**Background**

A young company builds handling aids to order for assembly and packing cells, and needs its first units in users' workplaces. Operators there lift castings, gearboxes and reels off pallets all day. They need a floor-standing electric lift-assist manipulator arm: it carries the weight, and the operator guides the load by hand.

**Goals**

- Carry 80 kg, tool included, acting up to 300 mm from the middle of the tool face.
- Move the tool face between 0.35 m and 1.6 m above the floor, at 0.3 m/s or more fully loaded.
- Serve places 1.5 to 2.2 m straight ahead of the column's middle, and 1.9 m to either side. Turn the load through at least 270°.
- Follow a hand force of 30 N up or down.
- Hold a parked load against an 80 N sideways push at full reach, with supplies on.
- If power fails, or the drive between motor and lift breaks, let the load sink 50 mm at most. The tool keeps its grip if power or air fails.
- Stop before pressing with more than 300 N on anything it catches or lands on.
- Put an emergency stop within the operator's reach.

**Constraints**

- 40 units a year. This is mid-priced capital equipment: cost matters, but safety and uptime come first.
- It is anchored to a concrete floor. The standing part fits within 700 x 700 mm and under 2.7 m. The whole machine weighs under 500 kg.
- Supply: 230 V single phase, 1.2 kW; shop air at 6 bar.
- Customers' tools have a 50 mm spigot and six M8 screws on an 80 mm circle, and work on air.
- One lift a minute, two shifts, 250 days a year, for ten years. Indoors, 5 to 40 °C, workshop dust.

---

## What 80 kg does at the end of the arm

The rated load is 785 N. Duty is 60 x 16 x 250 x 10 = 2.4 million lifts. Two links of 1,070 and 1,105 mm, with the tool 115 mm off the wrist and the load 300 mm further, put it 2.59 m from the shoulder: 2.03 kN m. The arm's own weight brings this to about 3.1 kN m (estimate). The elbow sees about 1.6 kN m and the wrist 785 x 0.415 = 0.33 kN m.

The machine must be anchored. About the front anchors the load tips with 785 x 2.61 = 2.05 kN m, and the standing 225 kg resists with only 0.59. With the arm's own 1.1 added, the rear three of eight M16 anchors share (2.05 + 1.1 - 0.59) / 0.534 = 4.8 kN; each site's concrete must be checked for that.

## Straight lift, folding arm

A single link serves one arc and can't reach both 1.5 and 2.2 m. Two links on vertical pivots can, and as long as these stand plumb, gravity doesn't drive them sideways. So the pivots need no motors, only brakes. The whole arm rides on a lifting carriage, with about 145 kg moving besides the load.

| Lift | Sized at the brief's limits | Verdict |
|---|---|---|
| Air cylinder | 70 bore; at half height the air spring is 0.7 MPa x 3,850 mm² / 625 mm = 4.3 N/mm, so a dropped load makes the arm jump 180 mm or more | out |
| Counterweight for the arm | 370 + 145 = 515 kg | over 500 |
| Sliding screw, efficiency about 0.35 | 2,317 N x 0.3 m/s / 0.35 = 2.0 kW | over 1.2 kW |
| Ball screw, 0.88 | 2.8 N m at the motor | chosen, but needs a brake |

## Motor, belt and screw

Raising takes 225 x 9.81 + 110 N of guide drag = 2,317 N. A 3:1 belt and a 20 mm lead give 829 N per N m, so 2.8 N m is needed of the 3.18 N m that a 1 kW, 3,000 rpm servo gives. Speed is 3,000 / 60 / 3 x 20 = 333 mm/s. When it drives, the motor is limited to 3.6 N m, which covers the 0.8 m/s² ramp. Held up to full speed, that ramp would take 3.43 N m x 314 rad/s = 1.08 kW at the shaft, and with 0.12 for 24 V the whole 1.2 before losses. So when raising, the drive eases it off from 0.25 m/s on, to 0.1 m/s² at full speed: 2.88 N m x 314 rad/s = 0.90 kW.

The 32 mm screw turns at 1,000 rpm over 2.1 m, so whirling decides its bearings. With both ends held square the critical speed is about 1,600 rpm, or 1,290 at the usual 80 %. With a foot that can tilt it falls by a factor of 0.69, to about 890 allowed, which is too low. Hence a back-to-back pair at the foot as well as at the top. The foot pair floats, since 20 K lengthen the screw by 0.5 mm.

The load turns the screw back with 2,207 x 0.02 / 2π = 7 N m. A 16 N m spring brake sits on the screw itself, beyond the belt, with its own encoder to reveal a broken belt. A bronze safety nut follows the ball nut.

## A column that needs no large milling machine

Two 12 mm cheeks, 180 deep, stand on a 600 x 600 x 20 base with a box tube between them at the back. The cheeks alone carry about 3.6 kN m at about 30 MPa.

Milling two rail faces 2 m long after welding would need a large machine for that one step. Instead rails and screw housings are set true at assembly in steel-filled epoxy, 0.5 to 3.5 mm thick. Four size 30 blocks, 300 apart, take 3.4 / 0.3 / 2 = 5.7 kN each.

## Three hollow joints

Each pivot has two taper roller bearings back to back, preloaded by a lock nut.

- **Shoulder:** a 65 mm shaft with a 30 bore. The hub reaches down through the brake sector to spread the bearings' load centres to about 124 mm: 25 kN each, and 120 MPa in the shaft.
- **Elbow:** a 40 mm pin through a two-plate fork, so that it is held at both ends.
- **Wrist:** a 35 mm shaft with a 22 bore. Its stop leaves 300°, so the cables can't wind up.

The inner link is 80 x 80 x 8 tube, at about 70 MPa beside its hose hole. A closed section matters because the folded elbow twists it with 1.6 kN m: 1.6 x 10⁶ / (2 x 72² x 8) = 19 MPa.

## Holding a parked load

Each pivot has a floating caliper on a 6 mm disc. At 0.6 MPa its 72 mm piston gives 2.44 kN, or about 2.1 after spring and seal. At the shoulder that holds 2 x 0.45 x 2,100 x 0.128 = 242 N m, or 93 N at 2.59 m.

Spring-closed calipers would hold without air. But the same piston would have 2.44 kN to open 2.1 kN of spring, and at 0.5 MPa it wouldn't open. I close them by air and give them a 0.75 l reservoir behind a check valve.

## Feeling a 30 N hand

Guide drag alone is 110 N, so motor current can't show the hand. A 3 kN single-point load cell under the tool seat can. A 0.8 mm gap stops an overload.

## Pieces, materials, processes

At 40 a year nothing pays for a mould or die. The edges of folded sheets, and holes drilled after welding, are dressed by hand before coating.

| Family | Material | Process and what it asks |
|---|---|---|
| Base, cheeks, gussets | S235 | plasma or laser, welded; the cheeks drilled in jigs |
| Links, hubs, fork | S355 | sawn tube, turned or milled hubs, plasma plate; bearing seats bored after welding |
| Shafts, elbow pin | 42CrMo4, hardened and tempered | turned, seats ground |
| Brake discs | stainless 304 | laser, flat |
| Caliper bodies, pistons, nut block, tool seat | 6061-T6 | milled or turned |
| Hood, cabinet, head box | DC01, 1.5 to 2 mm | laser, folded |
| Pivots' spacer rings, guide sleeves | C45 | turned on the bar |

Bought: rails, screw, bearings, motor, brakes' linings and springs, load cell, chain, valves and electrical gear.

## Cables past four moving joints

A 25-core cable and two air tubes, 6 and 4 mm, run through a 26-link chain to the carriage. They go down the shoulder shaft, along the inner link, and over the elbow in a slack loop. The 25-core cable ends on the outer link; an eight-core one goes on with the tubes, up the wrist shaft. The electrical runs end in plugs on the carriage, the outer link and the head, so a worn length is changed alone.

## Building and servicing it

1. Weld and paint the column; bed the rails and fit the slide.
2. Fit the screw, and run the slide to both ends before the housings' beds cure, so that the nut draws them into line.
3. Build the arm on the bench, hang it on two dowels and screw it to the slide.
4. Fit cabinet, chain and cables; test overload, power loss and stop.

## Check against the brief

| Target | Verdict |
|---|---|
| 80 kg at 300 mm | static strength met by calculation: 120 MPa in the shoulder shaft against a yield of about 650, and 70 in the inner link against 355; the fork's welds to be fatigue-tested, and those of shaft pad and link strip to be worked out for fatigue too |
| Tool face 0.35 to 1.6 m | met: 0.274 to 1.774 m |
| 0.3 m/s loaded | 0.333 reached, but kept only if sensors can make contact safe at that speed; missed when lowering the tool face below 0.39 m: 0.03 there |
| 1.5 to 2.2 m ahead, 1.9 m aside | met at the wrist: 1.29 to 2.46, and 2.17 |
| Turn 270° | met: 300° |
| 30 N hand force | to be tested |
| 80 N sideways | 93 N expected, at the shoulder, if the linings reach a friction of 0.45 and the full 0.6 MPa arrives; to be tested |
| Sink 50 mm | about 30 expected after a power failure or a broken belt, to be tested; not shown for a belt that breaks while lowering at full speed, which has to be worked out from the closing times of relay and brake; missed if the screw breaks |
| Tool keeps its grip | two-coil valve, check valve and reservoir; leakage to be tested |
| 300 N on contact | missed at full speed on a stiff obstacle: it trips at 240 N at most, but then runs on by about 21 mm; to be tested at 30 mm/s. Sensors must slow it to that before it touches, and see past the load; if they can't, full speed has to go, and the 0.3 m/s with it |
| Emergency stop in reach | met with two: the one on the outer link is 0.6 m from the wrist, but only 0.21 m above the floor with the tool face at 0.35 m. The second, on the head's lid, is 0.9 m up there, and takes four of the cores through the wrist. With the tool face at 1.6 m the first is at 1.46 m |
| 700 x 700, 2.7 m | met: 600 x 600, 2.44 m |
| 500 kg | about 370 estimated; to be weighed |
| 1.2 kW | 0.90 at the shaft at most, at the end of the eased ramp, and 0.12 for 24 V leave 0.18 for losses; to be tested |
| 230 V, 6 bar, tool face | 230 V met: the mains units are rated for it. Filter, reservoirs and air fittings are rated for 10 bar; the two valves' rating must still be specified. The face has the 50 mm pilot and six M8 on 80, but the pilot is only 5 mm deep: the buyer must give the spigots' length, and longer ones need a thicker seat |
| 2.4 million lifts | screw: (25 / 2.32)³ million turns x 20 mm = 25,000 km, or 8 million full cycles; the rest to be tested |
| 5 to 40 °C, dust | wipers and lip seals fitted; to be tested. The vents of cabinet and hood still need filters, and the heat behind them has to be worked out for 40 °C |
| Mid-priced | not costed; bought units and shop hours have to be priced before release |

Weak spots that are left:

- The links' undersides come down to 92 mm and the elbow pin's head to 38 mm, which is less than a foot needs. The last 120 mm are therefore lowered at 30 mm/s, and only while the selector is held. The lift must end at 0.35 m, and the arm's underside must rise until a foot has 120 mm there even when the arm sags and presses the low buffer in; whether the head leaves room for that is still to be drawn. The slow stretch can go only then, and only once sensors slow the load before it touches.
- The pivots' brakes weaken as air leaks away after a supply failure. Low air therefore bars only raising: the lift can still lower, so that the load is set down in time. In a power cut it can't lower, so both lift brakes need a hand release that lets the load down slowly. Until then the handbook must have the load propped and people kept clear.
- The screw itself has no second load path. The carriage needs a catch of its own that holds it within the 50 mm; its closing time and cost have to be worked out.

The model that follows doesn't yet have the sensors, the higher arm with its lift ending at 0.35 m, the carriage's catch, the hand release or the vents' filters. All five must be made before release.

design.py (build123d, millimetres) builds the pieces and their assembly, and ends with product, the parts list, where each made piece names the folder of its shop programs. Its other words: bodies: what moves as one, the first standing still; joins: how the copies of a body hold; joints: a tree, each at 0 in the pose drawn; after: joints that move first; holds_by: the pair that keeps a setting, or hand, or load; stops: copies that meet at the end of a range; loops: pins that close a linkage; couples: gears, screws, belts and cables; springs: their two ends; cables: drawn only; order: each copy with the way it comes from, and how far; show: about six seconds of the product at work; stands: false if it is held, hung or bolted down; mounted: what a wall, door or bench holds; limp: a chain's hinge; carries: the load of its use; yearly: how many are made in a year; spec: the ratings, loads, sizes and flows of such a product; drives: what moves each axis; tools: tool points with their payload; unit: two parts of one bought reducer or screw. Part 1 of 6:

FILE: design.py
"""Electric lift-assist manipulator arm: a servo lift on a column, and three air-braked pivots that are pushed by hand."""

import math
from collections import namedtuple
from functools import cache
from itertools import accumulate

from build123d import *


# ---- Axes
SHOULDER_Y = -285  # J1, ahead of the column's middle
INNER_L, OUTER_L = 1070, 1105  # J1 to J2, J2 to J3
SHOULDER_POSE, ELBOW_POSE = -78.3, 74.1  # from straight ahead
STROKE, OVERRUN = 1500, 10  # working stroke, and the way on to each buffer
SHOULDER_SWING, ELBOW_SWING, WRIST_SWING = 90, 125, 150  # to each side; folded so far, the arm stays clear of cabinet and column
PAYLOAD_KG, OVERHANG = 80, 300  # with the tool, and how far from the middle of the tool seat it may act

# ---- Base and column
PLATE = 12  # the structure's plate
# Cut edges that a hand meets are broken before coating: small pieces are tumbled, and larger flat ones get this chamfer on the mill.
# The edges of folded sheets, and holes drilled after welding, are dressed by hand.
EDGE_BREAK = 0.3
BASE, BASE_T, BASE_CORNER = 600, 20, 20
ANCHOR_AT, ANCHOR_D, LEVEL_STEP = 267, 18, 48  # M16 anchors, with M12 levelling holes beside them
RECESS_X, COLUMN_Y, COLUMN_TOP = 75, 90, 2175
COLUMN_X = RECESS_X + PLATE
HEADER_FRONT, HEADER_BACK, HEADER_H = -160, 265, 45  # the cheeks widen under the hood
CORE_D, CORE_WALL, TUBE_R = 75, 6, 12  # tube between the cheeks
CORE_Y = COLUMN_Y - CORE_D / 2
DRAIN = (126, 50)  # the base plate is open under the core, so that it drains and takes paint
PORT_D, CABINET_PORTS, CHAIN_PORT = 32, (680, 730), 1140  # cable ports into the core
GUSSET_FOOT, GUSSET_TOP, GUSSET_H = 152, 45, 302
WELD_SLOT, WELD_SLOTS_Y, WELD_SLOTS_Z = (220, 30), 45, (450, 1500, 1900)  # slot welds tie the far cheek to the core
# Nothing on the column is milled after welding. Rails and screw housings are set true at assembly, in beds of steel-filled epoxy that take up the weldment's error;
# they are waxed first, so each bed is a seat with a shoulder, from which its part comes off and to which it goes back
BED_T, BED_LIP, ALIGN = 2, 3, 2.5  # a bed's usual thickness (0.5 to 3.5), its lips beside a rail, and how far each housing can be shifted any way
PAD_W, PAD_T = 35, 10  # rail pads
CORE_RUN_OUT = 12  # holes in the core behind the M8 threads of pads and near cheek, into which the tap and the rails' screws run out
# Behind the smaller threads of the column's and the carriage's cheeks the drill goes on into core or hub, to make room for the tap; those dimples aren't drawn
RAIL_X, RAIL_Z, RAIL_L, RAIL_PITCH = 42, 120, 2000, 80  # profile rail size 30
RAIL_W, RAIL_H, RAIL_WAIST, RAIL_SINK = 28, 26, 20.5, 12
BLOCK_W, BLOCK_L, BLOCK_BODY, BLOCK_H, BLOCK_GAP, BLOCK_HOLES = 60, 97.4, 70, 45, 6, 40
BLOCK_Z = (183, 483)
RAIL_SEAT = COLUMN_Y - CORE_D - PAD_T - BED_T
RAIL_MID = RAIL_Z + RAIL_L / 2

# ---- Lift drive
SCREW_Y, SCREW_D, SCREW_LEAD, JOURNAL_D, DRIVE_D = -98, 32, 20, 25, 20
FOOT_D, FOOT_H, FOOT_BOLT_R, FOOT_RECESS = 76, 42, 31, 4  # the foot housing is screwed from below
ANVIL_WAY, FOOT_WAY = 30 + 2 * ALIGN, 40  # through base plate and bed, and through the housing: a 30 x 2 tube backs the foot bearings' inner rings while the screw is pressed in
SEAT_D, SHIFT_HOLE, SHIFT_WELL = 84, 6 + 2 * ALIGN, (24, 10)  # the openings that the housings are bedded in, and the room for their M6 screws, washers and heads
FOOT_BEARING, FOOT_SUNK, FOOT_FLOAT = (25, 47, 12), 2, 1  # 7005 AC, a matched pair back to back, which holds the screw's foot square against whirling; its outer rings float, so that the screw can grow
END_WASHER, JOURNAL_SHORT = (30, 13, 6), 0.5  # DIN 7349; the journal ends short of it, so that it clamps the pair's inner rings together and gives them their preload
TOP_BEARING = (25, 52, 15)  # 7205 B, a pair back to back
DECK = COLUMN_TOP + PLATE  # upper face of the top plate
HOUSING_D, HOUSING_DROP, HOUSING_FLANGE, HOUSING_T, HOUSING_BOLT_R = 76, 32, 116, 8, 50
FOOT_LOW, HOUSING_Z = BASE_T - FOOT_RECESS + BED_T, DECK + BED_T
RETAINER_T, RETAINER_SUNK, SCREW_SPACER_L = 8, 2, 6  # the retainer is piloted on the top housing and carries the brake, so that brake and encoder stay in line with the screw
RETAINER_Z = HOUSING_Z + HOUSING_T - RETAINER_SUNK
SCREW_FOOT, SCREW_SHOULDER = FOOT_LOW + FOOT_H, HOUSING_Z + HOUSING_T - 2 * TOP_BEARING[2]
SCREW_NUT_Z = HOUSING_Z + HOUSING_T + SCREW_SPACER_L
PULLEY_Z, SCREW_TOP, STUB_D, STUB_TOP = 2214, 2290, 12, 2363
POST_D, POST_L, SHELF_T = 16, 62, 8
MOTOR_Z = DECK + POST_L + SHELF_T
BELT_PITCH, BELT_W, BELT_TEETH, SCREW_TEETH, MOTOR_TEETH = 5, 25, 140, 72, 24  # HTD 5M
BELT_SPAN = 226.78  # between the pulleys, for that belt
PULLEY_FLANGE, PULLEY_FACE, PULLEY_HUB = 1.5, BELT_W + 2, 8
PULLEY_HUBS, HUB_ROOM = (50, 34), 2  # the hubs reach up into the brake's and the motor's plate, so that the belt runs close to the motor's face
MOTOR_Y = SCREW_Y + BELT_SPAN
MOTOR_SQUARE, MOTOR_L, MOTOR_PILOT, MOTOR_PCD, MOTOR_SHAFT, MOTOR_SHAFT_L, MOTOR_FLANGE = 80, 175, 70, 90, 19, 35, 9  # 80 mm servo flange
MOTOR_RATED, BRAKING_LIMIT, MOTOR_RPM, EFFICIENCY = 3.18, 5.7, 3000, 0.88  # N m; the drive holds the motor's 9.5 peak down to what the belt bears, and gives that only to stop a descent
ARM_KG, TURNING_KG, GUIDE_DRAG = 145, 530, 110  # what is lifted without the load; screw, pulleys, brake and rotor as a mass at the carriage; N in the blocks at full reach
RAMP, FORCE_WINDOW, OVERLOAD = 0.8, 150, 1.1  # m/s2; N that the motor may differ from what the move needs; the share of the payload above which nothing is raised
MOTOR_POSTS, BRAKE_POSTS = (55, 45), (72, 45)
BRAKE_D, BRAKE_L, BRAKE_PCD, BRAKE_LAYERS = 128, 57.4, 112, (9, 9, 7)  # flange, friction disc, armature
BRAKE_HUB_D, BRAKE_HUB_L, BRAKE_HUB_Z = 34, 20, MOTOR_Z + BRAKE_LAYERS[0] + 0.1  # it stands on a spacer, under a circlip
CIRCLIP_T, CIRCLIP_GROOVE, CIRCLIP_LUG, CIRCLIP_B, CIRCLIP_GAP = 1.2, (19, 1.3), 4, 2.6, 3.6  # DIN 471, 20 x 1.2
ENCODER_D, ENCODER_L, ENCODER_EARS, ENCODER_COLLAR = 58, 38, 36, (24, 9)  # on the screw itself, so that a broken belt is seen
KEY_W, KEY_L, KEY_SUNK = 6, 20, 3.5  # DIN 6885 A
KEY_Z, BRAKE_KEY_Z = 2237, BRAKE_HUB_Z + BRAKE_HUB_L / 2
DECK_PORT, SENSOR_PORT, GROMMET_D = (50, 46), (105, -61), 16
Way = namedtuple("Way", "d x y")
MOTOR_WAY, ENCODER_WAY, BRAKE_WAY, SENSOR_WAY, SCREW_WAY = DECK_WAYS = Way(9, 5, 6), Way(7, 6, -4), Way(5, -4, -6), Way(4, -7, 1), Way(6, -4, 9)  # cables in the deck port
HOOD_X, HOOD_Y, HOOD_H, SHEET, SHEET_R = (-90, 150), (-168, 275), 262, 1.5, 2
VENT_Y, VENT_L, VENT_W, VENT_Z, VENT_PITCH, VENTS = 75, 270, 6, 2330, 24.5, 8
HOOD_SCREWS_Y = (-120, 230)
SENSOR_Y, SENSOR_Z, SENSOR_L, SENSOR_GAP, SENSOR_PLATE_T = -103, 2062, 45, 1.5, 4
LOW_SENSOR = (-66, 130)  # y and z; the slide covers it 4 below the working stroke
JUNCTION = (54, 22, 60)
JUNCTION_AT = (-61, 2035)

# ---- Slide and carriage
SLIDE_X, SLIDE_Z = 70, (134, 515)
SLIDE_BACK = RAIL_SEAT - BLOCK_H
WEB_T, WEB_D, WEB_TOP = 20, 90, 493
WEB_WINDOW, WEB_WINDOW_Y, WEB_WINDOWS = 44, 10, 4
WEB_SCREWS_Z, NUT_SCREWS_Z = (225, 386, 410, 434, 478), (510, 538)
DOWEL_D, DOWEL_L, DOWELS_Z, DOWEL_PLAY, DOWEL_SLOT = 10, 30, (260, 456), 0.03, 13  # ISO 2338, two in one web, into a hole and a slot; they take the moment of the arm swung aside
CARRIAGE_BACK = SLIDE_BACK - PLATE - WEB_D
CARRIAGE_X, CARRIAGE_Z = 68, (195, 555)
NUT_BLOCK_X, NUT_BLOCK_BACK, NUT_BLOCK_H = 66, -63, 60
NUT_D, NUT_L, NUT_FLANGE, NUT_FLANGE_T, NUT_FLATS, NUT_PCD, SAFETY_NUT_L = 50, 90, 80, 12, 62, 65, 40  # DIN 69051 flange
NUT_Z, SAFETY_SPIGOT = WEB_TOP + NUT_BLOCK_H, (42, 8)
FLAG, FLAG_Z = (26, 68, 6), 524
HUB_X, HUB_Y, HUB_Z, HUB_H, HUB_CORNER = 56, 60, 268, 94, 25
NECK_D, NECK_Z = 118, 213  # the hub reaches down through the sector, to spread its bearings
CARRIAGE_NOSE, CARRIAGE_CROWN = -305, -170
CARRIAGE_PORT = (-218, 404)
SPARE_HOLES_Y, SPARE_HOLES_Z = (-294, -254), 308
LOW_BUFFER = (56, 36, SLIDE_Z[0] - OVERRUN - SCREW_FOOT)
TOP_BUFFER = (50, 36, HOUSING_Z - HOUSING_DROP - (NUT_Z + NUT_FLANGE_T + STROKE + OVERRUN))

# ---- Cable chain and air supply
CHAIN_X, CHAIN_W, CHAIN_H, CHAIN_PITCH, CHAIN_WALL, CHAIN_KINK, CHAIN_CAMBER = -95, 45, 24, 46, 3.5, 45, 5
CHAIN_Y, CHAIN_MOVING_Z, CHAIN_END_L = -50, 540, 40
CHAIN_RUNS = (19, 3)  # links in the moving and in the fixed run, with the carriage down
CHAIN_LINKS, CHAIN_SPAN = sum(CHAIN_RUNS) + 180 // CHAIN_KINK, CHAIN_PITCH / math.sin(math.radians(CHAIN_KINK / 2))
CHAIN_FIXED_Y, CHAIN_FIXED_Z = CHAIN_Y + CHAIN_SPAN, CHAIN_MOVING_Z + (CHAIN_RUNS[0] - CHAIN_RUNS[1]) * CHAIN_PITCH
CHAIN_LUG_T, CHAIN_LUG_L, CHAIN_SCREWS = 6, 45, (14, 34)
TROUGH, TROUGH_Z, TROUGH_SCREWS = (60, 30, 5), (1300, 2170), 4  # it guides the fixed run, and leads the bend past the hood
ARM_SHEET, ARM_R, ARM_Y, ARM_Z = 4, 4, (-200, -162, -35), (410, 500)  # the chain's driving arm
VALVE, VALVE_AT = (22, 26, 112), (-128, 466)
FILTER_AT = (40, 1000)
Lane = namedtuple("Lane", "d chain side over wrist")  # where a line lies in the chain, in the links' bundle and in the wrist
ARM_LANE, TOOL_LANE, BRAKE_LANE = LANES = Lane(11, -7, -3.5, 0, -0.5), Lane(6, 4, 6, 0, 7), Lane(4, 11, 2, 7, -7)

# ---- Pivots
Taper = namedtuple("Taper", "name bore od t b cw corner roller race angle grams")  # ISO 355; race is the small end of the cup's raceway
SHOULDER_BEARING = Taper(32013, 65, 100, 23, 23, 17.5, 1.5, 8, 85.7, 17, (215, 415))
ELBOW_BEARING = Taper(30208, 40, 80, 19.75, 18, 16, 1.5, 9.5, 65.7, 14, (139, 281))
WRIST_BEARING = Taper(32007, 35, 62, 18, 18, 14, 1, 6.5, 51.3, 16.8, (75, 150))
SHOULDER_SEAL, ELBOW_SEAL, WRIST_SEAL = (80, 100, 10), (60, 80, 8), (45, 62, 8)  # DIN 3760 A
GUK25, GUK35, GUK40, GUK65 = (25, 38, 10.5), (35, 50, 11.3), (40, 56, 12.1), (65, 85, 14.3)  # slotted nuts with a locking ring
FINE, SHOULDER_PITCH, PLAY, LEAD_IN = 1.5, 2, 0.05, 1  # pitches of the lock nuts, clearance of a sliding seat, chamfers
CONE_PLAY, CUP_TIGHT = 0.02, 0.04  # as in a wheel hub the cones slide on (g6), so that the nut sets their preload; the cups are pressed in (P7)
SHOULDER_CONES, ELBOW_CONES, WRIST_CONES = (225, 350), (94, 170), (104, 180)  # the inner rings' backs
SHOULDER_BORE, ELBOW_BORE, WRIST_BORE = 30, 25, 22
FLANGE_D, FLANGE_T, FLANGE_BOLT_R, PILOT_D, PILOT_L, SHAFT_FILLET = 130, 14, 53, 40, 5, 1.5
DISC_T, SHIM_T = 6, 1  # shims, picked to suit, fill the clearance between each brake bracket and what it straddles
SECTOR_R, SECTOR_BACK, SECTOR_Z, SECTOR_HOLE = 148, 75, 248, NECK_D + 4
SECTOR_OVERRUN = 7  # degrees that the rim stays round past each end of the swing, so that the caliper's bridge clears it while a buffer gives
SIDE_LUG, SIDE_LUG_Y, FRONT_LUG = (80, 30, 8), 28, (60, 58, 10)
BUFFER_D, BUFFER_L, BUFFER_STUD = 40, 30, 20  # two each at shoulder and elbow, struck flat; 60 J press one in by 10 to 12
STOP_BLOCK, BUFFER_X, BUFFER_Z = (66, 30, 40), 110, 210  # the shoulder's stops under the sector
ELBOW_STOP_R, ELBOW_STOP_T, ELBOW_STOP_H = 100, 25, 40  # the elbow's stop, which the upper fork's edges meet
# The wrist's stop lies under the disc, 40 from the nearest button and 26 above the guard rail: a dog under the foot plate meets a buffer that is sunk in each side of the link.
# The rated load, swung in at 1 m/s with the other pivots held, brings 41 J: the buffer gives 13 with 7 kN, at which the dog has 110 MPa
STOP_AT, STOP_SEAT, STOP_POCKET, STOP_RIB, POCKET_R = 104, (52, 36), (42, 30), 16, 7  # from the wrist; the seat's and its pockets' length and depth; the rib between them
WRIST_BUFFER = (36, 26)
DOG_FACE, DOG_W, DOG_R, DOG_Z, DOG_SUNK, DOG_SCREWS_R = (90, 117), 40, (131, 187), (146, 176, 188), 3, (145, 174)  # where it strikes, along the link; its stem; the undersides of nose and stem, and the nose's top
ELBOW_DISC_R, ELBOW_DISC_Z, INDEX_R, INDEX_HOLES = 110, 250, 92, 24
WRIST_DISC_R, WRIST_DISC_Z, WRIST_DISC_HOLE, WRIST_DISC_BOLT_R = 128, 190, 88, 52

# ---- Links
LINK_Z, LINK_H = 92, 80
LINK_TOP, LINK_MID = LINK_Z + LINK_H, LINK_Z + LINK_H / 2
INNER_W, INNER_WALL, INNER_TAIL, END_CAP_T = 80, 8, -59, 8
STRIP_X, STRIP_H, STRIP_T = (250, 718), 56, 6
HOSE_PORT_X = 215
FLANGE_RUN_OUT = 14  # holes in the inner link under the shaft pad's threads, into which the tap runs out
FORK_BLOCK_L, FORK_Z, FORK_GAP, FORK_T, FORK_BACK, FORK_R = 70, 82, 101, 20, 220, 46
FORK_BLOCK_X, FORK_SOCKET = INNER_L - FORK_BACK, (22, LINK_H + 1)  # the block ends flush with the forks, and its two lips reach over the tube
INNER_END = FORK_BLOCK_X + FORK_SOCKET[0]
FORK_BEVEL, TUBE_BEVEL = 12, 6  # 45 degree weld preparations, drawn without the beads that fill them
FORK_PORT_X, FORK_CORNER, FORK_WAY = 893, 6, (44, 136)  # the cable way in the fork block, and its height
FORK_TOP = FORK_Z + FORK_GAP + FORK_T
SLEEVE_D, SLEEVE_L = 52, 23
PIN_HEAD_D, PIN_HEAD_T, PIN_BOLT_R, PIN_TOP = 72, 24, 29, 219
BELL_D, BELL_ROOM, BELL_ROOM_H, BELL_SPIGOT, BELL_BORE, BELL_BOLT_R = 92, 60, 18, 44, 28, 37
OUTER_W, OUTER_WALL, COPE = 100, 6, 15
ROUND_HUB_D, ROUND_HUB_Z, ELBOW_HUB_H, WRIST_RIM_D = 100, 84, 96, 122
WRIST_FLANGE_D, WRIST_FLANGE_T, WRIST_BOLT_R, WRIST_PILOT, WRIST_PILOT_L, WRIST_SHAFT_END = 84, 11, 32, 30, 4, 82
CAP_D, CAP_H, CAP_ROOM, CAP_FLOOR, CAP_BOLT_R, WAY_W = 92, 24, 58, 3, 39, 24
HOOK_T, HOOK_X, HOOK_SCREWS_X, HOOK_SCREWS_Z, HOOK_TOP, HOOK_NOSE, HOOK_CHIN = 8, (186, 276), (203, 253), (112, 146, 183, 205), 310, 44, 262
HOOK_KNEE, HOOK_CROWN, HOOK_THROAT = 222, 228, (198, 240)
HOOK_PORT_X = 178
SENSOR_BAR, SENSOR_BAR_END, SENSOR_BAR_SCREWS_X = (170, 24, 12), 100, (66, 88)
ELBOW_SENSOR_D, ELBOW_SENSOR_L, ELBOW_SENSOR_Y, ELBOW_SENSOR_GAP = 8, 30, -72, 1  # it counts the disc's holes, so that the brakes close only at rest
ELBOW_BUFFER, ELBOW_BUFFER_X, ELBOW_BUFFER_Z = (28, 44, 6), 157, 128  # it catches the fork block if a stop buffer is lost
GLAND_X, LAMP_X, PLUG_X, PLUG_D = 296, 919, 606, 16
GLAND_M, GLAND_H, INSERT = 25, 28, (20, 16)
BUTTON_X, BUTTON_Z, BUTTON_PITCH, BUTTONS = 822, 137, 56, 5
BUTTON_PANEL, BUTTON_WINDOW, BUTTON_SCREWS = (304, 52, 2), (262, 38), (142, 14)
GUARD_X, GUARD_Z, GUARD_D, GUARD_OUT, GUARD_R = (642, 1000), 112, 15, 52, 28
STATION_X, STATION, STOP_BUTTON_X, RESET_X, STATION_SCREWS = 478, (130, 68, 50), 32, -43, ((-56, 20), (-20, -20))
STATION_KNOCKOUT = (22, 3)
TerminalBox = namedtuple("TerminalBox", "l w d pillar screws")
ARM_BOX, ARM_BOX_AT = TerminalBox(130, 55, 65, 26, ((0, 16), (38, -16))), (-170, 319.5)  # on the carriage's far cheek
LINK_BOX, LINK_BOX_AT, LINK_PORTS = TerminalBox(150, 50, 34, 9, ((-62, 11), (62, -11))), (492, 121), (-21, 21)  # on the outer link's far side
BOX_WALL, BOX_POST, PILLAR_D = 3, 10, 10
TERMINAL_STRIP, STRIP_SCREWS = (91, 24, 18), 52  # 26 ways at 3.5, with a plug on each side
BOX_GLAND, LEAD_GLAND = (20, 24, 22), (12, 15, 18)  # thread, across flats, height
WRIST_PORT_X, WRIST_PORT = OUTER_L - 100, (70, 22)
LEGEND, LINK_LEGEND_X = (52, 18, 1), 866

# ---- Calipers, three alike, drawn applied
CALIPER, CALIPER_BOLT, PAD_INSET = 84, 33, 20  # the linings' middle lies PAD_INSET inside the disc's rim
JAW_T, JAW_GAP, BRIDGE_X, JAW_BOLTS = 12, 10, 24, ((0, -30), (0, 30))
CYLINDER_H, CYLINDER_FLOOR, PISTON_D, BOSS_D, CALIPER_CAP_T = 22, 4, 72, 44, 12
FLOAT, PISTON_STROKE, PISTON_PIP = 1, 2, (20, 0.5)  # the pip keeps the air holes open
LINING_D, LINING_T, LINING_SUNK, WAVE_SPRING = 38, 3, 1, (71.6, 62, 5)
PISTON_RING, PISTON_GROOVE, CAP_RING, CAP_GROOVE = (66, 3.5), (66, 4.7), (76, 2), (2.8, 1.5)
AIR_HOLE_X, SPACER_D, SPACER_L = 28, 18, 9
GUIDE_D, GUIDE_FLANGE_D, GUIDE_FLANGE_T, BUSH = 13.96, 22, 4, (16, 14, 10)  # the sleeves find their place in wrapped bushes before their screws are tightened
GUIDE_SHIM, WEAR = (20, 8.2, 2), 3  # shims set each caliper to its disc; it can rise by WEAR as the lower lining wears
GUIDE_L = BUSH[2] + FLOAT + WEAR
CALIPER_LOW, CALIPER_TOP = -JAW_GAP / 2 - JAW_T, JAW_GAP / 2 + CYLINDER_H + CALIPER_CAP_T
SADDLE_L, SADDLE_T, SADDLE_LOW, SADDLE_SCREWS_Z, SADDLE_PITCH = 86, 10, 142, 153, 28
SADDLE_W = INNER_W + 2 * (SHIM_T + SADDLE_T)
SHOULDER_PAD, ELBOW_PAD, WRIST_PAD = SECTOR_R - PAD_INSET, ELBOW_DISC_R - PAD_INSET, WRIST_DISC_R - PAD_INSET
SADDLE_TOP = SECTOR_Z + DISC_T / 2 + CALIPER_LOW - GUIDE_SHIM[2] - FLOAT
STOP_FACE = SHOULDER_Y + SADDLE_W / 2 + BUFFER_L  # the saddle meets the buffers
ROOF_Z = ELBOW_DISC_Z + DISC_T / 2 + CALIPER_TOP + 2 * GUIDE_SHIM[2] + WEAR

# ---- Head
HEAD_X, HEAD_BACK, HEAD_FRONT, HEAD_TOP, UPRIGHT_T, COVER_T = 65, -33, 60, 802, 3, 2
FOOT_Z, FOOT_T, FOOT_TAIL = 202, 15, -190
HEAD_Z = FOOT_Z + FOOT_T
APRON_H, SHELF_X, SHELF_L = 50, 48, 96
SHELF_Z = WRIST_DISC_Z + DISC_T / 2 + CALIPER_TOP + GUIDE_SHIM[2] + WEAR
FASCIA_Z, FASCIA_SCREWS_X, FASCIA_SCREWS_Z, LID_SCREWS_Y, LUG = 249, 54, (258, 418, 605, 786), 15, (16, 20, 12)
BEACON_Z, BUZZER_Z, SWITCH_Z, SELECTOR_Z, HEAD_LEGENDS_Z, GAUGE_AT = 730, 630, 512, 415, (546, 447), (18, 560)
HANDLE_Y, HANDLE_Z, HANDLE_D, HANDLE_OUT, HANDLE_R = 38, (268, 428), 14, 42, 21
BOX_BACK, BOX_Z, BOX_R = -245, 390, 2
UPRIGHT_WINDOW, UPRIGHT_WINDOW_Z = (70, 340), 596
LATCH_Y, LATCH_Z, LATCH_TAB, HINGE_Y, HINGE_Z = -174, (765, 570), (85, 20, 8), -37, (450, 740)
GEAR_PLATE_T, GEAR_STANDOFF, GEAR_INSET = 3, 12, 9  # the box's mounting plate
UNION_D, UNION_X, UNIONS_Y = 12, 10, (-90, -60)  # air outlets for the tool in the box's floor
BOARD, BOARD_AT, BOARD_HOLES, BOARD_STANDOFF = (80, 100, 1.6), (-100, 690), (35, 45), 10
BOARD_SOCKETS = {"hub": (0, 41), "control": (22, 27), "stop": (20, 43), "beacon": (27, 10), "buzzer": (9, 10), "valve": (-18, 10), "selector": (26, -33), "pressure": (10, -33), "gripped": (-5, -33), "amplifier": (-23, -33)}
# A single-point load cell: its two flexures are a parallel guide that takes the load's moment. Its front end stands on the faced foot plate beside the wrist's flange, and its rear end
# carries the seat; the relief under it is the overload stop. It errs by 0.02 % of 3 kN, and by 0.1 % of a load at full overhang: 1.4 N against a guiding hand's 10 to 20
CELL_W, CELL_L, CELL_H, CELL_END, CELL_RELIEF, CELL_Y = 45, 150, 40, 40, 0.8, -115
CELL_BOLTS, CELL_BORE = (15, 11), (28, 56)  # half the pitches of the four M8 in each end; the opening between the flexures
CELL_MID, CELL_TOP = HEAD_Z + CELL_H / 2, HEAD_Z + CELL_H
SEAT, SEAT_TOP, SEAT_WAY = (124, CELL_L, 54), 274, CELL_W + 4
CATCH_D, CATCH_PLAY, CATCH_AT = 12, 0.3, (44, 58)  # two pins stand free in the seat, and take a blow from the side or from the wrist's stop past the cell
CATCH_TIGHT = 0.02  # their holes in the foot plate are reamed under size, since only the fit keeps them from dropping out
TOOL_PILOT, TOOL_PILOT_DEEP, TOOL_PCD = 50, 5, 80  # tool face: 50 pilot, six M8 on 80

# ---- Cabinet
CABINET_D, CABINET_Y, CABINET_Z = 185, (-92, 268), (642, 1162)
CABINET_SCREWS = [(y, z) for y in (-55, 55) for z in (800, 1110)]
PANEL_Y, PANEL_Z, PANEL_T, PANEL_STANDOFF, PANEL_INSET = (-75, 250), (765, 1145), 3, 14, 12
STACK_AT, INLET_AT, ISOLATOR_AT = (215, 232), (200, 700), (200, 700)
RESISTOR_PORT, GRIP_SLOT = (180, 735), (60, 8)
EARTHS = {"wrap": (125, 705), "panel": (125, 800), "column": (-40, 705), "cover": (-20, 740)}  # y and z of each one's own stud
EARTH_LUG_TURNS = {"wrap": (0, 90, 180, -90), "panel": (-90, 180), "column": (0,), "cover": (-90,)}
STUD_FLANGE, STUD_L, STUD_HOLE, EARTH_WASHER, EARTH_NUT = (6.5, 1), 12, 14, (10, 5.3, 1), (5, 8, 4.7)  # ISO 13918 PT weld stud M5, ISO 7089, ISO 4032
LOCK_WASHER, EARTH_LUG_T, EARTH_LUG_L = (10, 5.3, 0.6), 1, 18  # DIN 6798 A, and ring terminals
DIN_RAILS, DIN_L, DIN_H, DIN_W = ((5, 1075), (5, 930), (5, 810)), 150, 7.5, 35  # EN 60715 top-hat rail
Module = namedtuple("Module", "y z w h d")
CABINET_GEAR = {"Servo drive": Module(170, 915, 150, 170, 70), "Mains filter": Module(115, 1075, 52, 85, 40)}  # the drive lies flat, with 96 before its plugs
DIN_GEAR = {"Breaker": Module(-41, 1075, 36, 85, 70), "Contactor": Module(1, 1075, 45, 78, 86), "Safety relay": Module(47, 1075, 45, 100, 115), "Power supply": Module(-38, 930, 40, 125, 113),
            "Fuse block": Module(-2, 930, 25, 80, 70), "PLC": Module(42, 930, 50, 90, 75), "Terminals": Module(5, 810, 120, 70, 62)}
BOX_GEAR = {"Cell amplifier": Module(-95, 582, 60, 45, 26), "Tool valve": Module(-75, 476, 22, 116, 35), "Reservoir": Module(-165, 480, 56, 120, 60),
            "Grip switch": Module(-112, 508, 20, 36, 30), "Head hub": Module(-190, 668, 60, 110, 30)}
RESISTOR, BRAKE_TANK = Module(0, 900, 80, 220, 50), Module(35, 700, 80, 170, 84)  # on the column's back and its far cheek

# ---- Frames of the links and the calipers
UP, DOWN, EAST, WEST, NORTH, SOUTH = (0, 0, 1), (0, 0, -1), (1, 0, 0), (-1, 0, 0), (0, 1, 0), (0, -1, 0)
LOW = (Align.CENTER, Align.CENTER, Align.MIN)
SHOULDER = Pos(0, SHOULDER_Y, 0)
INNER = SHOULDER * Rot(0, 0, SHOULDER_POSE - 90)
FORK = INNER * Pos(INNER_L, 0, 0)
OUTER = FORK * Rot(0, 0, ELBOW_POSE)
HEAD = OUTER * Pos(OUTER_L, 0, 0)
SPINDLE, MOTOR = Pos(0, SCREW_Y, 0), Pos(0, MOTOR_Y, 0)
SHOULDER_CALIPER = INNER * Pos(SHOULDER_PAD, 0, SECTOR_Z + DISC_T / 2)
ELBOW_CALIPER = OUTER * Pos(ELBOW_PAD, 0, ELBOW_DISC_Z + DISC_T / 2)
WRIST_CALIPER = HEAD * Rot(0, 0, 90) * Pos(WRIST_PAD, 0, WRIST_DISC_Z + DISC_T / 2)

# ---- Holes
PITCH = {3: 0.5, 4: 0.7, 5: 0.8, 6: 1, 8: 1.25, 10: 1.5, 12: 1.75}
CLEAR = {3: 3.4, 4: 4.5, 5: 5.5, 6: 6.6, 8: 9, 10: 11, 12: 13.5}
CAP_HEAD = {3: 5.5, 4: 7, 5: 8.5, 6: 10, 8: 13, 10: 16, 12: 18}
KEY_FLATS = {3: 2.5, 4: 3, 5: 4, 6: 5, 8: 6, 10: 8, 12: 10}
SUNK_HEAD = 2.24  # ISO 10642, in diameters
POINT = 0.3  # a drill's point, in diameters
Holes = namedtuple("Holes", "at way d depth pitch thread sink recess blind ream", defaults=(0, 0, 0, None, False, False))


def plain(at, way, d, depth, blind=False):
    return Holes(at, way, d, depth, blind=blind)


def reamed(at, way, d, depth, blind=False):
    return Holes(at, way, d, depth, blind=blind, ream=True)


def tapped(at, way, m, depth, blind=False, pitch=None):
    """Threads to that depth; a blind one is drilled three pitches deeper."""
    pitch = pitch or PITCH[m]
    return Holes(at, way, round(m - pitch + 0.01, 1), depth + 3 * pitch * blind, pitch, (m, depth), blind=blind)


def clear(at, way, m, depth):
    return Holes(at, way, CLEAR[m], depth)


def sunk(at, way, m, depth):
    return Holes(at, way, CLEAR[m], depth, sink=SUNK_HEAD * m)


def recessed(at, way, m, depth, deep):
    return Holes(at, way, CLEAR[m], depth, recess=(CAP_HEAD[m] + 1, deep))


def on(point, way=UP, across=None):
    """A place whose z axis points that way."""
    return Plane(origin=point, x_dir=across, z_dir=way).location


def drill(*tables):
    """Sinks the holes into the part that is being built."""
    for h in tables:
        with Locations(*[on(p, h.way) for p in h.at]):
            Cylinder(h.d / 2, h.depth, align=LOW, mode=Mode.SUBTRACT)
            if h.thread:
                Cylinder(h.thread[0] / 2, h.thread[1], align=LOW, mode=Mode.SUBTRACT)
            if h.sink:
                Cone(h.sink / 2, h.d / 2, (h.sink - h.d) / 2, align=LOW, mode=Mode.SUBTRACT)
            if h.recess:
                Cylinder(h.recess[0] / 2, h.recess[1], align=LOW, mode=Mode.SUBTRACT)
            if h.blind:
                with Locations((0, 0, h.depth)):
                    Cone(h.d / 2, 0, POINT * h.d, align=LOW, mode=Mode.SUBTRACT)


def around(r, count, z, start=0):
    return [(r * math.cos(math.radians(start + 360 * k / count)), r * math.sin(math.radians(start + 360 * k / count)), z) for k in range(count)]


def corners(x, y, z, middle=(0, 0)):
    return [(middle[0] + i * x, middle[1] + j * y, z) for i in (-1, 1) for j in (-1, 1)]


def block(x, y, z, mode=Mode.ADD):
    """A box between two limits on each axis."""
    with Locations((sum(x) / 2, sum(y) / 2, sum(z) / 2)):
        Box(abs(x[1] - x[0]), abs(y[1] - y[0]), abs(z[1] - z[0]), mode=mode)


def section(profile):
    """The half section of a round piece, from (radius, height) corners."""
    with BuildSketch(Plane.XZ) as half:
        Polygon(*profile, align=None)
    return half.sketch


def broken(profile, *which, by=LEAD_IN):
    """The profile with a chamfer at the corners of those numbers."""
    out = []
    for k, p in enumerate(profile):
        for q in (profile[k - 1], profile[(k + 1) % len(profile)]) if k in which else (None,):
            out.append(tuple(a + (b - a) * by / math.dist(p, q) for a, b in zip(p, q)) if q else p)
    return out


def ring_profile(od, bore, length, by=0.5):
    return broken([(bore / 2, 0), (od / 2, 0), (od / 2, length), (bore / 2, length)], 0, 1, 2, 3, by=by)


def channel(width, depth, t, r):
    """A sheet's U section: its web's outside lies on y = 0 and its legs rise to y = depth."""
    with BuildSketch() as u:
        with Locations((0, depth)):
            RectangleRounded(width, 2 * depth, r + t)
            RectangleRounded(width - 2 * t, 2 * (depth - t), r, mode=Mode.SUBTRACT)
        Rectangle(2 * width, 2 * depth, mode=Mode.INTERSECT)
    return u.sketch


def tube(width, height, wall):
    with BuildSketch() as s:
        RectangleRounded(width, height, TUBE_R)
        RectangleRounded(width - 2 * wall, height - 2 * wall, TUBE_R - wall, mode=Mode.SUBTRACT)
    return s.sketch


def turned(profile, *holes):
    with BuildPart() as part:
        revolve(section(profile), Axis.Z)
        drill(*holes)
    return part.part


def bar(x, y, z, *holes):
    """A length of flat bar that stands on z = 0."""
    with BuildPart() as part:
        Box(x, y, z, align=LOW)
        drill(*holes)
    return part.part


def ears(m):
    """Where a module's two screws go."""
    return [(m.y, m.z + s * (m.h / 2 + 6)) for s in (-1, 1)]


def shim(points, m, edge):
    """A strip under those screws, that reaches so far past them."""
    (x0, x1), (y0, y1) = ((min(v) - by, max(v) + by) for v, by in zip(zip(*points), edge))
    with BuildPart() as strip:
        block((x0, x1), (y0, y1), (0, SHIM_T))
        drill(plain([(*p, 0) for p in points], UP, CLEAR[m] + 1, SHIM_T))
    return strip.part


# ======== Base and column; upright plates lie flat, with the height along their y
ANCHORS = [(i * ANCHOR_AT, j * ANCHOR_AT, BASE_T) for i in (-1, 0, 1) for j in (-1, 0, 1) if i or j]
LEVELLERS = [(s * x, s * y, BASE_T) for s in (-1, 1) for x, y in ((ANCHOR_AT, LEVEL_STEP - ANCHOR_AT), (ANCHOR_AT, LEVEL_STEP), (ANCHOR_AT - LEVEL_STEP, ANCHOR_AT))]
FOOT_BOLTS = around(FOOT_BOLT_R, 4, 0, 45)
BASE_HOLES = [plain(ANCHORS, DOWN, ANCHOR_D, BASE_T), tapped(LEVELLERS, DOWN, 12, BASE_T), Holes([(x, y + SCREW_Y, 0) for x, y, _ in FOOT_BOLTS], UP, SHIFT_HOLE, BASE_T - FOOT_RECESS, recess=SHIFT_WELL),
              plain([(0, SCREW_Y, 0)], UP, ANVIL_WAY, BASE_T - FOOT_RECESS)]


def make_base_plate():
    with BuildPart() as plate:
        with BuildSketch() as outline:
            Rectangle(BASE, BASE)
            chamfer(outline.vertices(), BASE_CORNER)
            with Locations((0, CORE_Y)):
                RectangleRounded(*DRAIN, TUBE_R, mode=Mode.SUBTRACT)
        extrude(amount=BASE_T)
        with Locations((0, SCREW_Y, BASE_T - FOOT_RECESS)):
            Cylinder(SEAT_D / 2, FOOT_RECESS, align=LOW, mode=Mode.SUBTRACT)
        drill(*BASE_HOLES)
    return plate.part


def cheek(ports, holes, slots=()):
    neck = COLUMN_TOP - HEADER_H
    with BuildPart() as plate:
        with BuildSketch():
            Polygon((-COLUMN_Y, BASE_T), (COLUMN_Y, BASE_T), (COLUMN_Y, neck), (HEADER_BACK, neck), (HEADER_BACK, COLUMN_TOP), (HEADER_FRONT, COLUMN_TOP), (HEADER_FRONT, neck), (-COLUMN_Y, neck), align=None)
            with Locations(*[(CORE_Y, z) for z in ports]):
                Circle(PORT_D / 2, mode=Mode.SUBTRACT)
            for z in slots:
                with Locations((WELD_SLOTS_Y, z)):
                    SlotOverall(*WELD_SLOT, rotation=90, mode=Mode.SUBTRACT)
        extrude(amount=PLATE)
        drill(*holes)
    return plate.part


JUNCTION_SCREWS = [(JUNCTION_AT[0], JUNCTION_AT[1] + k * 18) for k in (-1, 1)]
CHAIN_FIXED_SCREWS = [(CHAIN_FIXED_Y, CHAIN_FIXED_Z - CHAIN_END_L - s) for s in CHAIN_SCREWS]
FAR_PORTS = (LOW_SENSOR[1], CHAIN_PORT)
FILTER_SCREWS = [(FILTER_AT[0] + k * 30, FILTER_AT[1]) for k in (-1, 1)]
NEAR_CHEEK_HOLES = [tapped([(*p, PLATE) for p in CABINET_SCREWS], DOWN, 8, PLATE), tapped([(*p, PLATE) for p in JUNCTION_SCREWS], DOWN, 5, PLATE)]
TROUGH_L, TROUGH_BOLT = TROUGH_Z[1] - TROUGH_Z[0], 18
TROUGH_BOLTS = [TROUGH_L * (k + 0.5) / TROUGH_SCREWS for k in range(TROUGH_SCREWS)]
FAR_CHEEK_HOLES = [tapped([(*p, 0) for p in CHAIN_FIXED_SCREWS + ears(BRAKE_TANK)], UP, 4, PLATE), tapped([(*LOW_SENSOR, 0)], UP, 12, PLATE, pitch=1),
                   tapped([(*p, 0) for p in FILTER_SCREWS + [(COLUMN_Y - TROUGH_BOLT, TROUGH_Z[0] + z) for z in TROUGH_BOLTS]], UP, 5, PLATE)]


def make_near_cheek():
    return cheek(CABINET_PORTS, NEAR_CHEEK_HOLES)


def make_far_cheek():
    return cheek(FAR_PORTS, FAR_CHEEK_HOLES, WELD_SLOTS_Z)


RAIL_HOLES_X = [RAIL_PITCH * (k + 0.5) - RAIL_L / 2 for k in range(RAIL_L // RAIL_PITCH)]
CORE_HOLES = [plain([(RECESS_X, 0, z - BASE_T) for z in CABINET_PORTS], WEST, PORT_D, CORE_WALL), plain([(-RECESS_X, 0, z - BASE_T) for z in FAR_PORTS], EAST, PORT_D, CORE_WALL),
              tapped([(x, CORE_D / 2, z - BASE_T) for x, z in ears(RESISTOR)], SOUTH, 4, CORE_WALL),
              plain([(x, -CORE_D / 2, RAIL_MID + along - BASE_T) for x in (-RAIL_X, RAIL_X) for along in RAIL_HOLES_X], NORTH, CORE_RUN_OUT, CORE_WALL),
              plain([(RECESS_X, y - CORE_Y, z - BASE_T) for y, z in CABINET_SCREWS if abs(y - CORE_Y) < CORE_D / 2], WEST, CORE_RUN_OUT, CORE_WALL)]


def make_column_core():
    with BuildPart() as core:
        extrude(tube(2 * RECESS_X, CORE_D, CORE_WALL), COLUMN_TOP - BASE_T)
        drill(*CORE_HOLES)
    return core.part


PAD_HOLES = [tapped([(x, 0, PAD_T) for x in RAIL_HOLES_X], DOWN, 8, PAD_T)]


def make_rail_pad():
    return bar(RAIL_L, PAD_W, PAD_T, *PAD_HOLES)


def make_rail_bed():
    with BuildPart() as bed:
        Box(RAIL_L, PAD_W, BED_T + BED_LIP, align=LOW)
        block((-RAIL_L, RAIL_L), (-RAIL_W / 2, RAIL_W / 2), (BED_T, BED_T + BED_LIP), Mode.SUBTRACT)
        drill(clear([(x, 0, 0) for x in RAIL_HOLES_X], UP, 8, BED_T))
    return bed.part


def make_gusset():
    with BuildPart() as gusset:
        with BuildSketch():
            Polygon((0, 0), (GUSSET_FOOT, 0), (GUSSET_TOP, GUSSET_H), (0, GUSSET_H), align=None)
        extrude(amount=PLATE)
    return gusset.part


HOUSING_BOLTS = around(HOUSING_BOLT_R, 4, 0, 45)
POSTS = corners(*MOTOR_POSTS, PLATE, (0, MOTOR_Y))
HOOD_SCREWS = [tapped([(x + way[0] * SHEET, y, PLATE / 2) for y in HOOD_SCREWS_Y], way, 5, 11, blind=True) for x, way in zip(HOOD_X, (EAST, WEST))]
TOP_PLATE_HOLES = [tapped([(x, y + SCREW_Y, PLATE) for x, y, _ in HOUSING_BOLTS], DOWN, 6, PLATE), tapped(POSTS, DOWN, 8, PLATE), *HOOD_SCREWS]


def make_top_plate():
    with BuildPart() as plate:
        with BuildSketch():
            with Locations((sum(HOOD_X) / 2, sum(HOOD_Y) / 2)):
                RectangleRounded(HOOD_X[1] - HOOD_X[0] - 2 * SHEET, HOOD_Y[1] - HOOD_Y[0] - 2 * SHEET - 1, 4)
            for middle, d in (((0, SCREW_Y), SEAT_D), (DECK_PORT, PORT_D), (SENSOR_PORT, GROMMET_D)):
                with Locations(middle):
                    Circle(d / 2, mode=Mode.SUBTRACT)
        extrude(amount=PLATE)
        drill(*TOP_PLATE_HOLES)
    return plate.part


# ======== Lift drive
FOOT_SEAT, FOOT_BORE = FOOT_H - 2 * FOOT_BEARING[2] - FOOT_SUNK, FOOT_BEARING[1] + 0.02

FOOT_HOUSING = broken([(FOOT_WAY / 2, 0), (FOOT_D / 2, 0), (FOOT_D / 2, FOOT_H), (FOOT_BORE / 2, FOOT_H), (FOOT_BORE / 2, FOOT_SEAT - FOOT_FLOAT), (FOOT_WAY / 2, FOOT_SEAT - FOOT_FLOAT)], 0, 1, 2, 3, by=0.5)
FOOT_HOUSING_HOLES = [tapped(FOOT_BOLTS, UP, 6, 16, blind=True)]


def make_foot_housing():
    return turned(FOOT_HOUSING, *FOOT_HOUSING_HOLES)


def make_foot_bed():
    return turned([(ANVIL_WAY / 2, 0), (SEAT_D / 2, 0), (SEAT_D / 2, FOOT_RECESS), (FOOT_D / 2, FOOT_RECESS), (FOOT_D / 2, BED_T), (ANVIL_WAY / 2, BED_T)], plain(FOOT_BOLTS, UP, SHIFT_HOLE, BED_T))


def make_top_bed():
    return turned([(HOUSING_D / 2, -PLATE), (SEAT_D / 2, -PLATE), (SEAT_D / 2, 0), (HOUSING_FLANGE / 2, 0), (HOUSING_FLANGE / 2, BED_T), (HOUSING_D / 2, BED_T)], plain(HOUSING_BOLTS, UP, SHIFT_HOLE, BED_T))


TOP_SEAT = SCREW_SHOULDER - HOUSING_Z
TOP_HOUSING = broken([(17.5, -HOUSING_DROP), (HOUSING_D / 2, -HOUSING_DROP), (HOUSING_D / 2, 0), (HOUSING_FLANGE / 2, 0), (HOUSING_FLANGE / 2, HOUSING_T), (TOP_BEARING[1] / 2, HOUSING_T),
                      (TOP_BEARING[1] / 2, TOP_SEAT), (22, TOP_SEAT), (22, TOP_SEAT - 2), (17.5, TOP_SEAT - 2)], 1, 4, 5)
TOP_HOUSING_HOLES = [plain([(x, y, HOUSING_T) for x, y, _ in HOUSING_BOLTS], DOWN, SHIFT_HOLE, HOUSING_T)]


def make_top_housing():
    return turned(TOP_HOUSING, *TOP_HOUSING_HOLES)


RETAINER_HOLES = plain([(x, y, RETAINER_T) for x, y, _ in HOUSING_BOLTS], DOWN, SHIFT_HOLE, RETAINER_T)
RETAINER_TAPS = tapped(corners(*BRAKE_POSTS, RETAINER_T), DOWN, 8, RETAINER_T)
BRAKE_SHELF = (2 * BRAKE_POSTS[0] + 26, BRAKE_D)


def make_bearing_retainer():
    with BuildPart() as plate:
        with BuildSketch():
            RectangleRounded(*BRAKE_SHELF, 8)
            Circle(TOP_BEARING[1] / 2 - 4, mode=Mode.SUBTRACT)
        extrude(amount=RETAINER_T)
        Cylinder((HOUSING_FLANGE + PLAY) / 2, RETAINER_SUNK, align=LOW, mode=Mode.SUBTRACT)
        drill(RETAINER_HOLES, RETAINER_TAPS)
    return plate.part


SCREW_SPACER = ring_profile(33, JOURNAL_D + PLAY, SCREW_SPACER_L)
PULLEY_L = 2 * PULLEY_FLANGE + PULLEY_FACE + PULLEY_HUB
HUB_SPACER = ring_profile(28, DRIVE_D + 0.25, round(BRAKE_HUB_Z - PULLEY_Z - PULLEY_L, 1))
POST = ring_profile(POST_D, CLEAR[8], POST_L)
BRAKE_POST = ring_profile(POST_D, CLEAR[8], DECK + POST_L - RETAINER_Z - RETAINER_T)


def make_screw_spacer():
    return turned(SCREW_SPACER)


def make_hub_spacer():
    return turned(HUB_SPACER)


def make_post():
    return turned(POST)


def make_brake_post():
    return turned(BRAKE_POST)


MOTOR_PLATE_HOLES = [tapped(around(MOTOR_PCD / 2, 4, SHELF_T, 45), DOWN, 6, SHELF_T)]


def make_motor_plate():
    with BuildPart() as plate:
        with BuildSketch():
            RectangleRounded(2 * MOTOR_POSTS[0] + 28, 2 * (MOTOR_POSTS[1] + ALIGN) + 34, 8)
            Circle(MOTOR_PILOT / 2 + 0.2, mode=Mode.SUBTRACT)
            with Locations(*corners(*MOTOR_POSTS, 0)):  # slots to tension the belt
                SlotOverall(CLEAR[8] + 6 + 2 * ALIGN, CLEAR[8], rotation=90, mode=Mode.SUBTRACT)
        extrude(amount=SHELF_T)
        drill(*MOTOR_PLATE_HOLES)
    return plate.part


BRAKE_BOLTS = around(BRAKE_PCD / 2, 3, SHELF_T, 30)
BRAKE_PLATE_HOLES = [tapped(BRAKE_BOLTS, DOWN, 6, SHELF_T)]
BRAKE_POST_HOLES = clear(corners(*BRAKE_POSTS, SHELF_T), DOWN, 8, SHELF_T)


def make_brake_plate():
    with BuildPart() as plate:
        with BuildSketch():
            RectangleRounded(*BRAKE_SHELF, 8)
            Circle(PULLEY_HUBS[0] / 2 + HUB_ROOM, mode=Mode.SUBTRACT)
        extrude(amount=SHELF_T)
        drill(*BRAKE_PLATE_HOLES, BRAKE_POST_HOLES)
    return plate.part


HOOD_W, HOOD_L = HOOD_X[1] - HOOD_X[0] - 2 * SHEET, HOOD_Y[1] - HOOD_Y[0]


def make_hood():
    with BuildPart() as hood:
        extrude(channel(HOOD_L, HOOD_H, SHEET, SHEET_R), HOOD_W)
    return hood.part


def make_hood_side():
    with BuildPart() as side:
        with BuildSketch() as outline:
            with Locations((sum(HOOD_Y) / 2, HOOD_H / 2)):
                Rectangle(HOOD_L, HOOD_H)
            fillet(outline.vertices().group_by(Axis.Y)[-1], SHEET + SHEET_R)
            with Locations((VENT_Y, VENT_Z - COLUMN_TOP)), GridLocations(1, VENT_PITCH, 1, VENTS):
                SlotOverall(VENT_L, VENT_W, mode=Mode.SUBTRACT)
            with Locations(*[(y, PLATE / 2) for y in HOOD_SCREWS_Y]):
                Circle(CLEAR[5] / 2, mode=Mode.SUBTRACT)
        extrude(amount=SHEET)
    return side.part


SENSOR_PLATE_HOLES = [tapped([(SENSOR_Y, SENSOR_Z, SENSOR_PLATE_T)], DOWN, 12, SENSOR_PLATE_T, pitch=1)]


def make_sensor_plate():
    back, low, high = JUNCTION_AT[0] + JUNCTION[1] / 2, JUNCTION_AT[1] - JUNCTION[2] / 2, SENSOR_Z + 12
    front = back - JUNCTION[1]
    with BuildPart() as plate:
        with BuildSketch() as outline:
            Polygon((front, low), (back, low), (back, high), (SENSOR_Y - 12, high), (SENSOR_Y - 12, SENSOR_Z - 12), (front, SENSOR_Z - 12), align=None)
            fillet(outline.vertices(), 3)
        extrude(amount=SENSOR_PLATE_T)
        drill(*SENSOR_PLATE_HOLES, clear([(*p, 0) for p in JUNCTION_SCREWS], UP, 5, SENSOR_PLATE_T))
    return plate.part


CHAIN_SPACER_T = -CHAIN_X - COLUMN_X
CHAIN_SPACER_HOLES = [clear([(0, s - CHAIN_LUG_L / 2, 0) for s in CHAIN_SCREWS], UP, 4, CHAIN_SPACER_T)]


def make_chain_spacer():
    return bar(CHAIN_H, CHAIN_LUG_L, CHAIN_SPACER_T, *CHAIN_SPACER_HOLES)


TROUGH_HOLES = [plain([(-TROUGH[0] / 2, TROUGH_BOLT, z) for z in TROUGH_BOLTS], EAST, 12, TROUGH[2]), sunk([(TROUGH[0] / 2 - TROUGH[2], TROUGH_BOLT, z) for z in TROUGH_BOLTS], EAST, 5, TROUGH[2])]


def make_chain_trough():
    w, h, wall = TROUGH
    with BuildPart() as trough:
        block((-w / 2, w / 2), (0, h), (0, TROUGH_L))
        block((wall - w / 2, w / 2 - wall), (wall, h), (0, TROUGH_L), Mode.SUBTRACT)
        drill(*TROUGH_HOLES)
    return trough.part


# ======== Slide and carriage
SLIDE_L, WEB_L = SLIDE_Z[1] - SLIDE_Z[0], WEB_TOP - SLIDE_Z[0]
SLIDE_HOLES = [clear([p for x in (-RAIL_X, RAIL_X) for z in BLOCK_Z for p in corners(BLOCK_HOLES / 2, BLOCK_HOLES / 2, PLATE, (x, z - sum(SLIDE_Z) / 2))], DOWN, 8, PLATE)]
WEB_HOLES = [tapped([(0, -WEB_D / 2, z - SLIDE_Z[0]) for z in WEB_SCREWS_Z], NORTH, 10, 21, blind=True), reamed([(0, -WEB_D / 2, z - SLIDE_Z[0]) for z in DOWELS_Z], NORTH, DOWEL_D, DOWEL_L - PLATE + 2, blind=True),
             plain([(WEB_T / 2, WEB_WINDOW_Y, WEB_L * k / (WEB_WINDOWS + 1)) for k in range(1, WEB_WINDOWS + 1)], WEST, WEB_WINDOW, WEB_T)]


def make_slide_plate():
    return bar(2 * SLIDE_X, SLIDE_L, PLATE, *SLIDE_HOLES)


def make_slide_web():
    return bar(WEB_T, WEB_D, WEB_L, *WEB_HOLES)


def make_slide_foot():
    with BuildPart() as foot:
        with BuildSketch():
            with Locations((0, CARRIAGE_BACK + WEB_D / 2 - SCREW_Y)):
                Rectangle(2 * RAIL_X - WEB_T, WEB_D)
            Circle(SCREW_D / 2 + 3, mode=Mode.SUBTRACT)
        extrude(amount=PLATE)
    return foot.part


NUT_BOLTS = [p for k, p in enumerate(around(NUT_PCD / 2, 8, NUT_BLOCK_H)) if k % 4 != 2]
NUT_BLOCK_Y = (CARRIAGE_BACK - SCREW_Y, NUT_BLOCK_BACK - SCREW_Y)
FLAG_SCREWS_Z = (FLAG_Z - 17, FLAG_Z + 17)
NUT_BLOCK_HOLES = [tapped(NUT_BOLTS, DOWN, 8, 16, blind=True),
                   tapped([(x, NUT_BLOCK_Y[0], z - WEB_TOP) for x in (-RAIL_X, RAIL_X) for z in NUT_SCREWS_Z], NORTH, 10, 21, blind=True),
                   tapped([(NUT_BLOCK_X, SENSOR_Y - SCREW_Y, z - WEB_TOP) for z in FLAG_SCREWS_Z], WEST, 5, 12, blind=True)]


def make_nut_block():
    with BuildPart() as nut_block:
        block((-NUT_BLOCK_X, NUT_BLOCK_X), NUT_BLOCK_Y, (0, NUT_BLOCK_H))
        Cylinder(NUT_D / 2 + 0.5, NUT_BLOCK_H, align=LOW, mode=Mode.SUBTRACT)  # the nut finds the screw's line before its flange is tightened
        drill(*NUT_BLOCK_HOLES)
    return nut_block.part


FLAG_HOLES = [sunk([(0, z - FLAG_Z, FLAG[2]) for z in FLAG_SCREWS_Z], DOWN, 5, FLAG[2])]


def make_sensor_flag():
    return bar(*FLAG, *FLAG_HOLES)


CARRIAGE_HOLES = [clear([(x, z, PLATE) for x in (-RAIL_X, RAIL_X) for z in WEB_SCREWS_Z + NUT_SCREWS_Z], DOWN, 10, PLATE)]


def make_carriage_plate():
    with BuildPart() as plate:
        with BuildSketch():
            with Locations((0, sum(CARRIAGE_Z) / 2)):
                Rectangle(2 * CARRIAGE_X, CARRIAGE_Z[1] - CARRIAGE_Z[0])
            with Locations((RAIL_X, DOWELS_Z[0])):
                SlotOverall(DOWEL_SLOT, DOWEL_D + DOWEL_PLAY, rotation=90, mode=Mode.SUBTRACT)
            with Locations((RAIL_X, DOWELS_Z[1])):
                Circle((DOWEL_D + DOWEL_PLAY) / 2, mode=Mode.SUBTRACT)
        extrude(amount=PLATE)
        chamfer([e for w in plate.faces().sort_by(Axis.Z)[0].inner_wires() for e in w.edges()], 0.5)
        drill(*CARRIAGE_HOLES)
    return plate.part
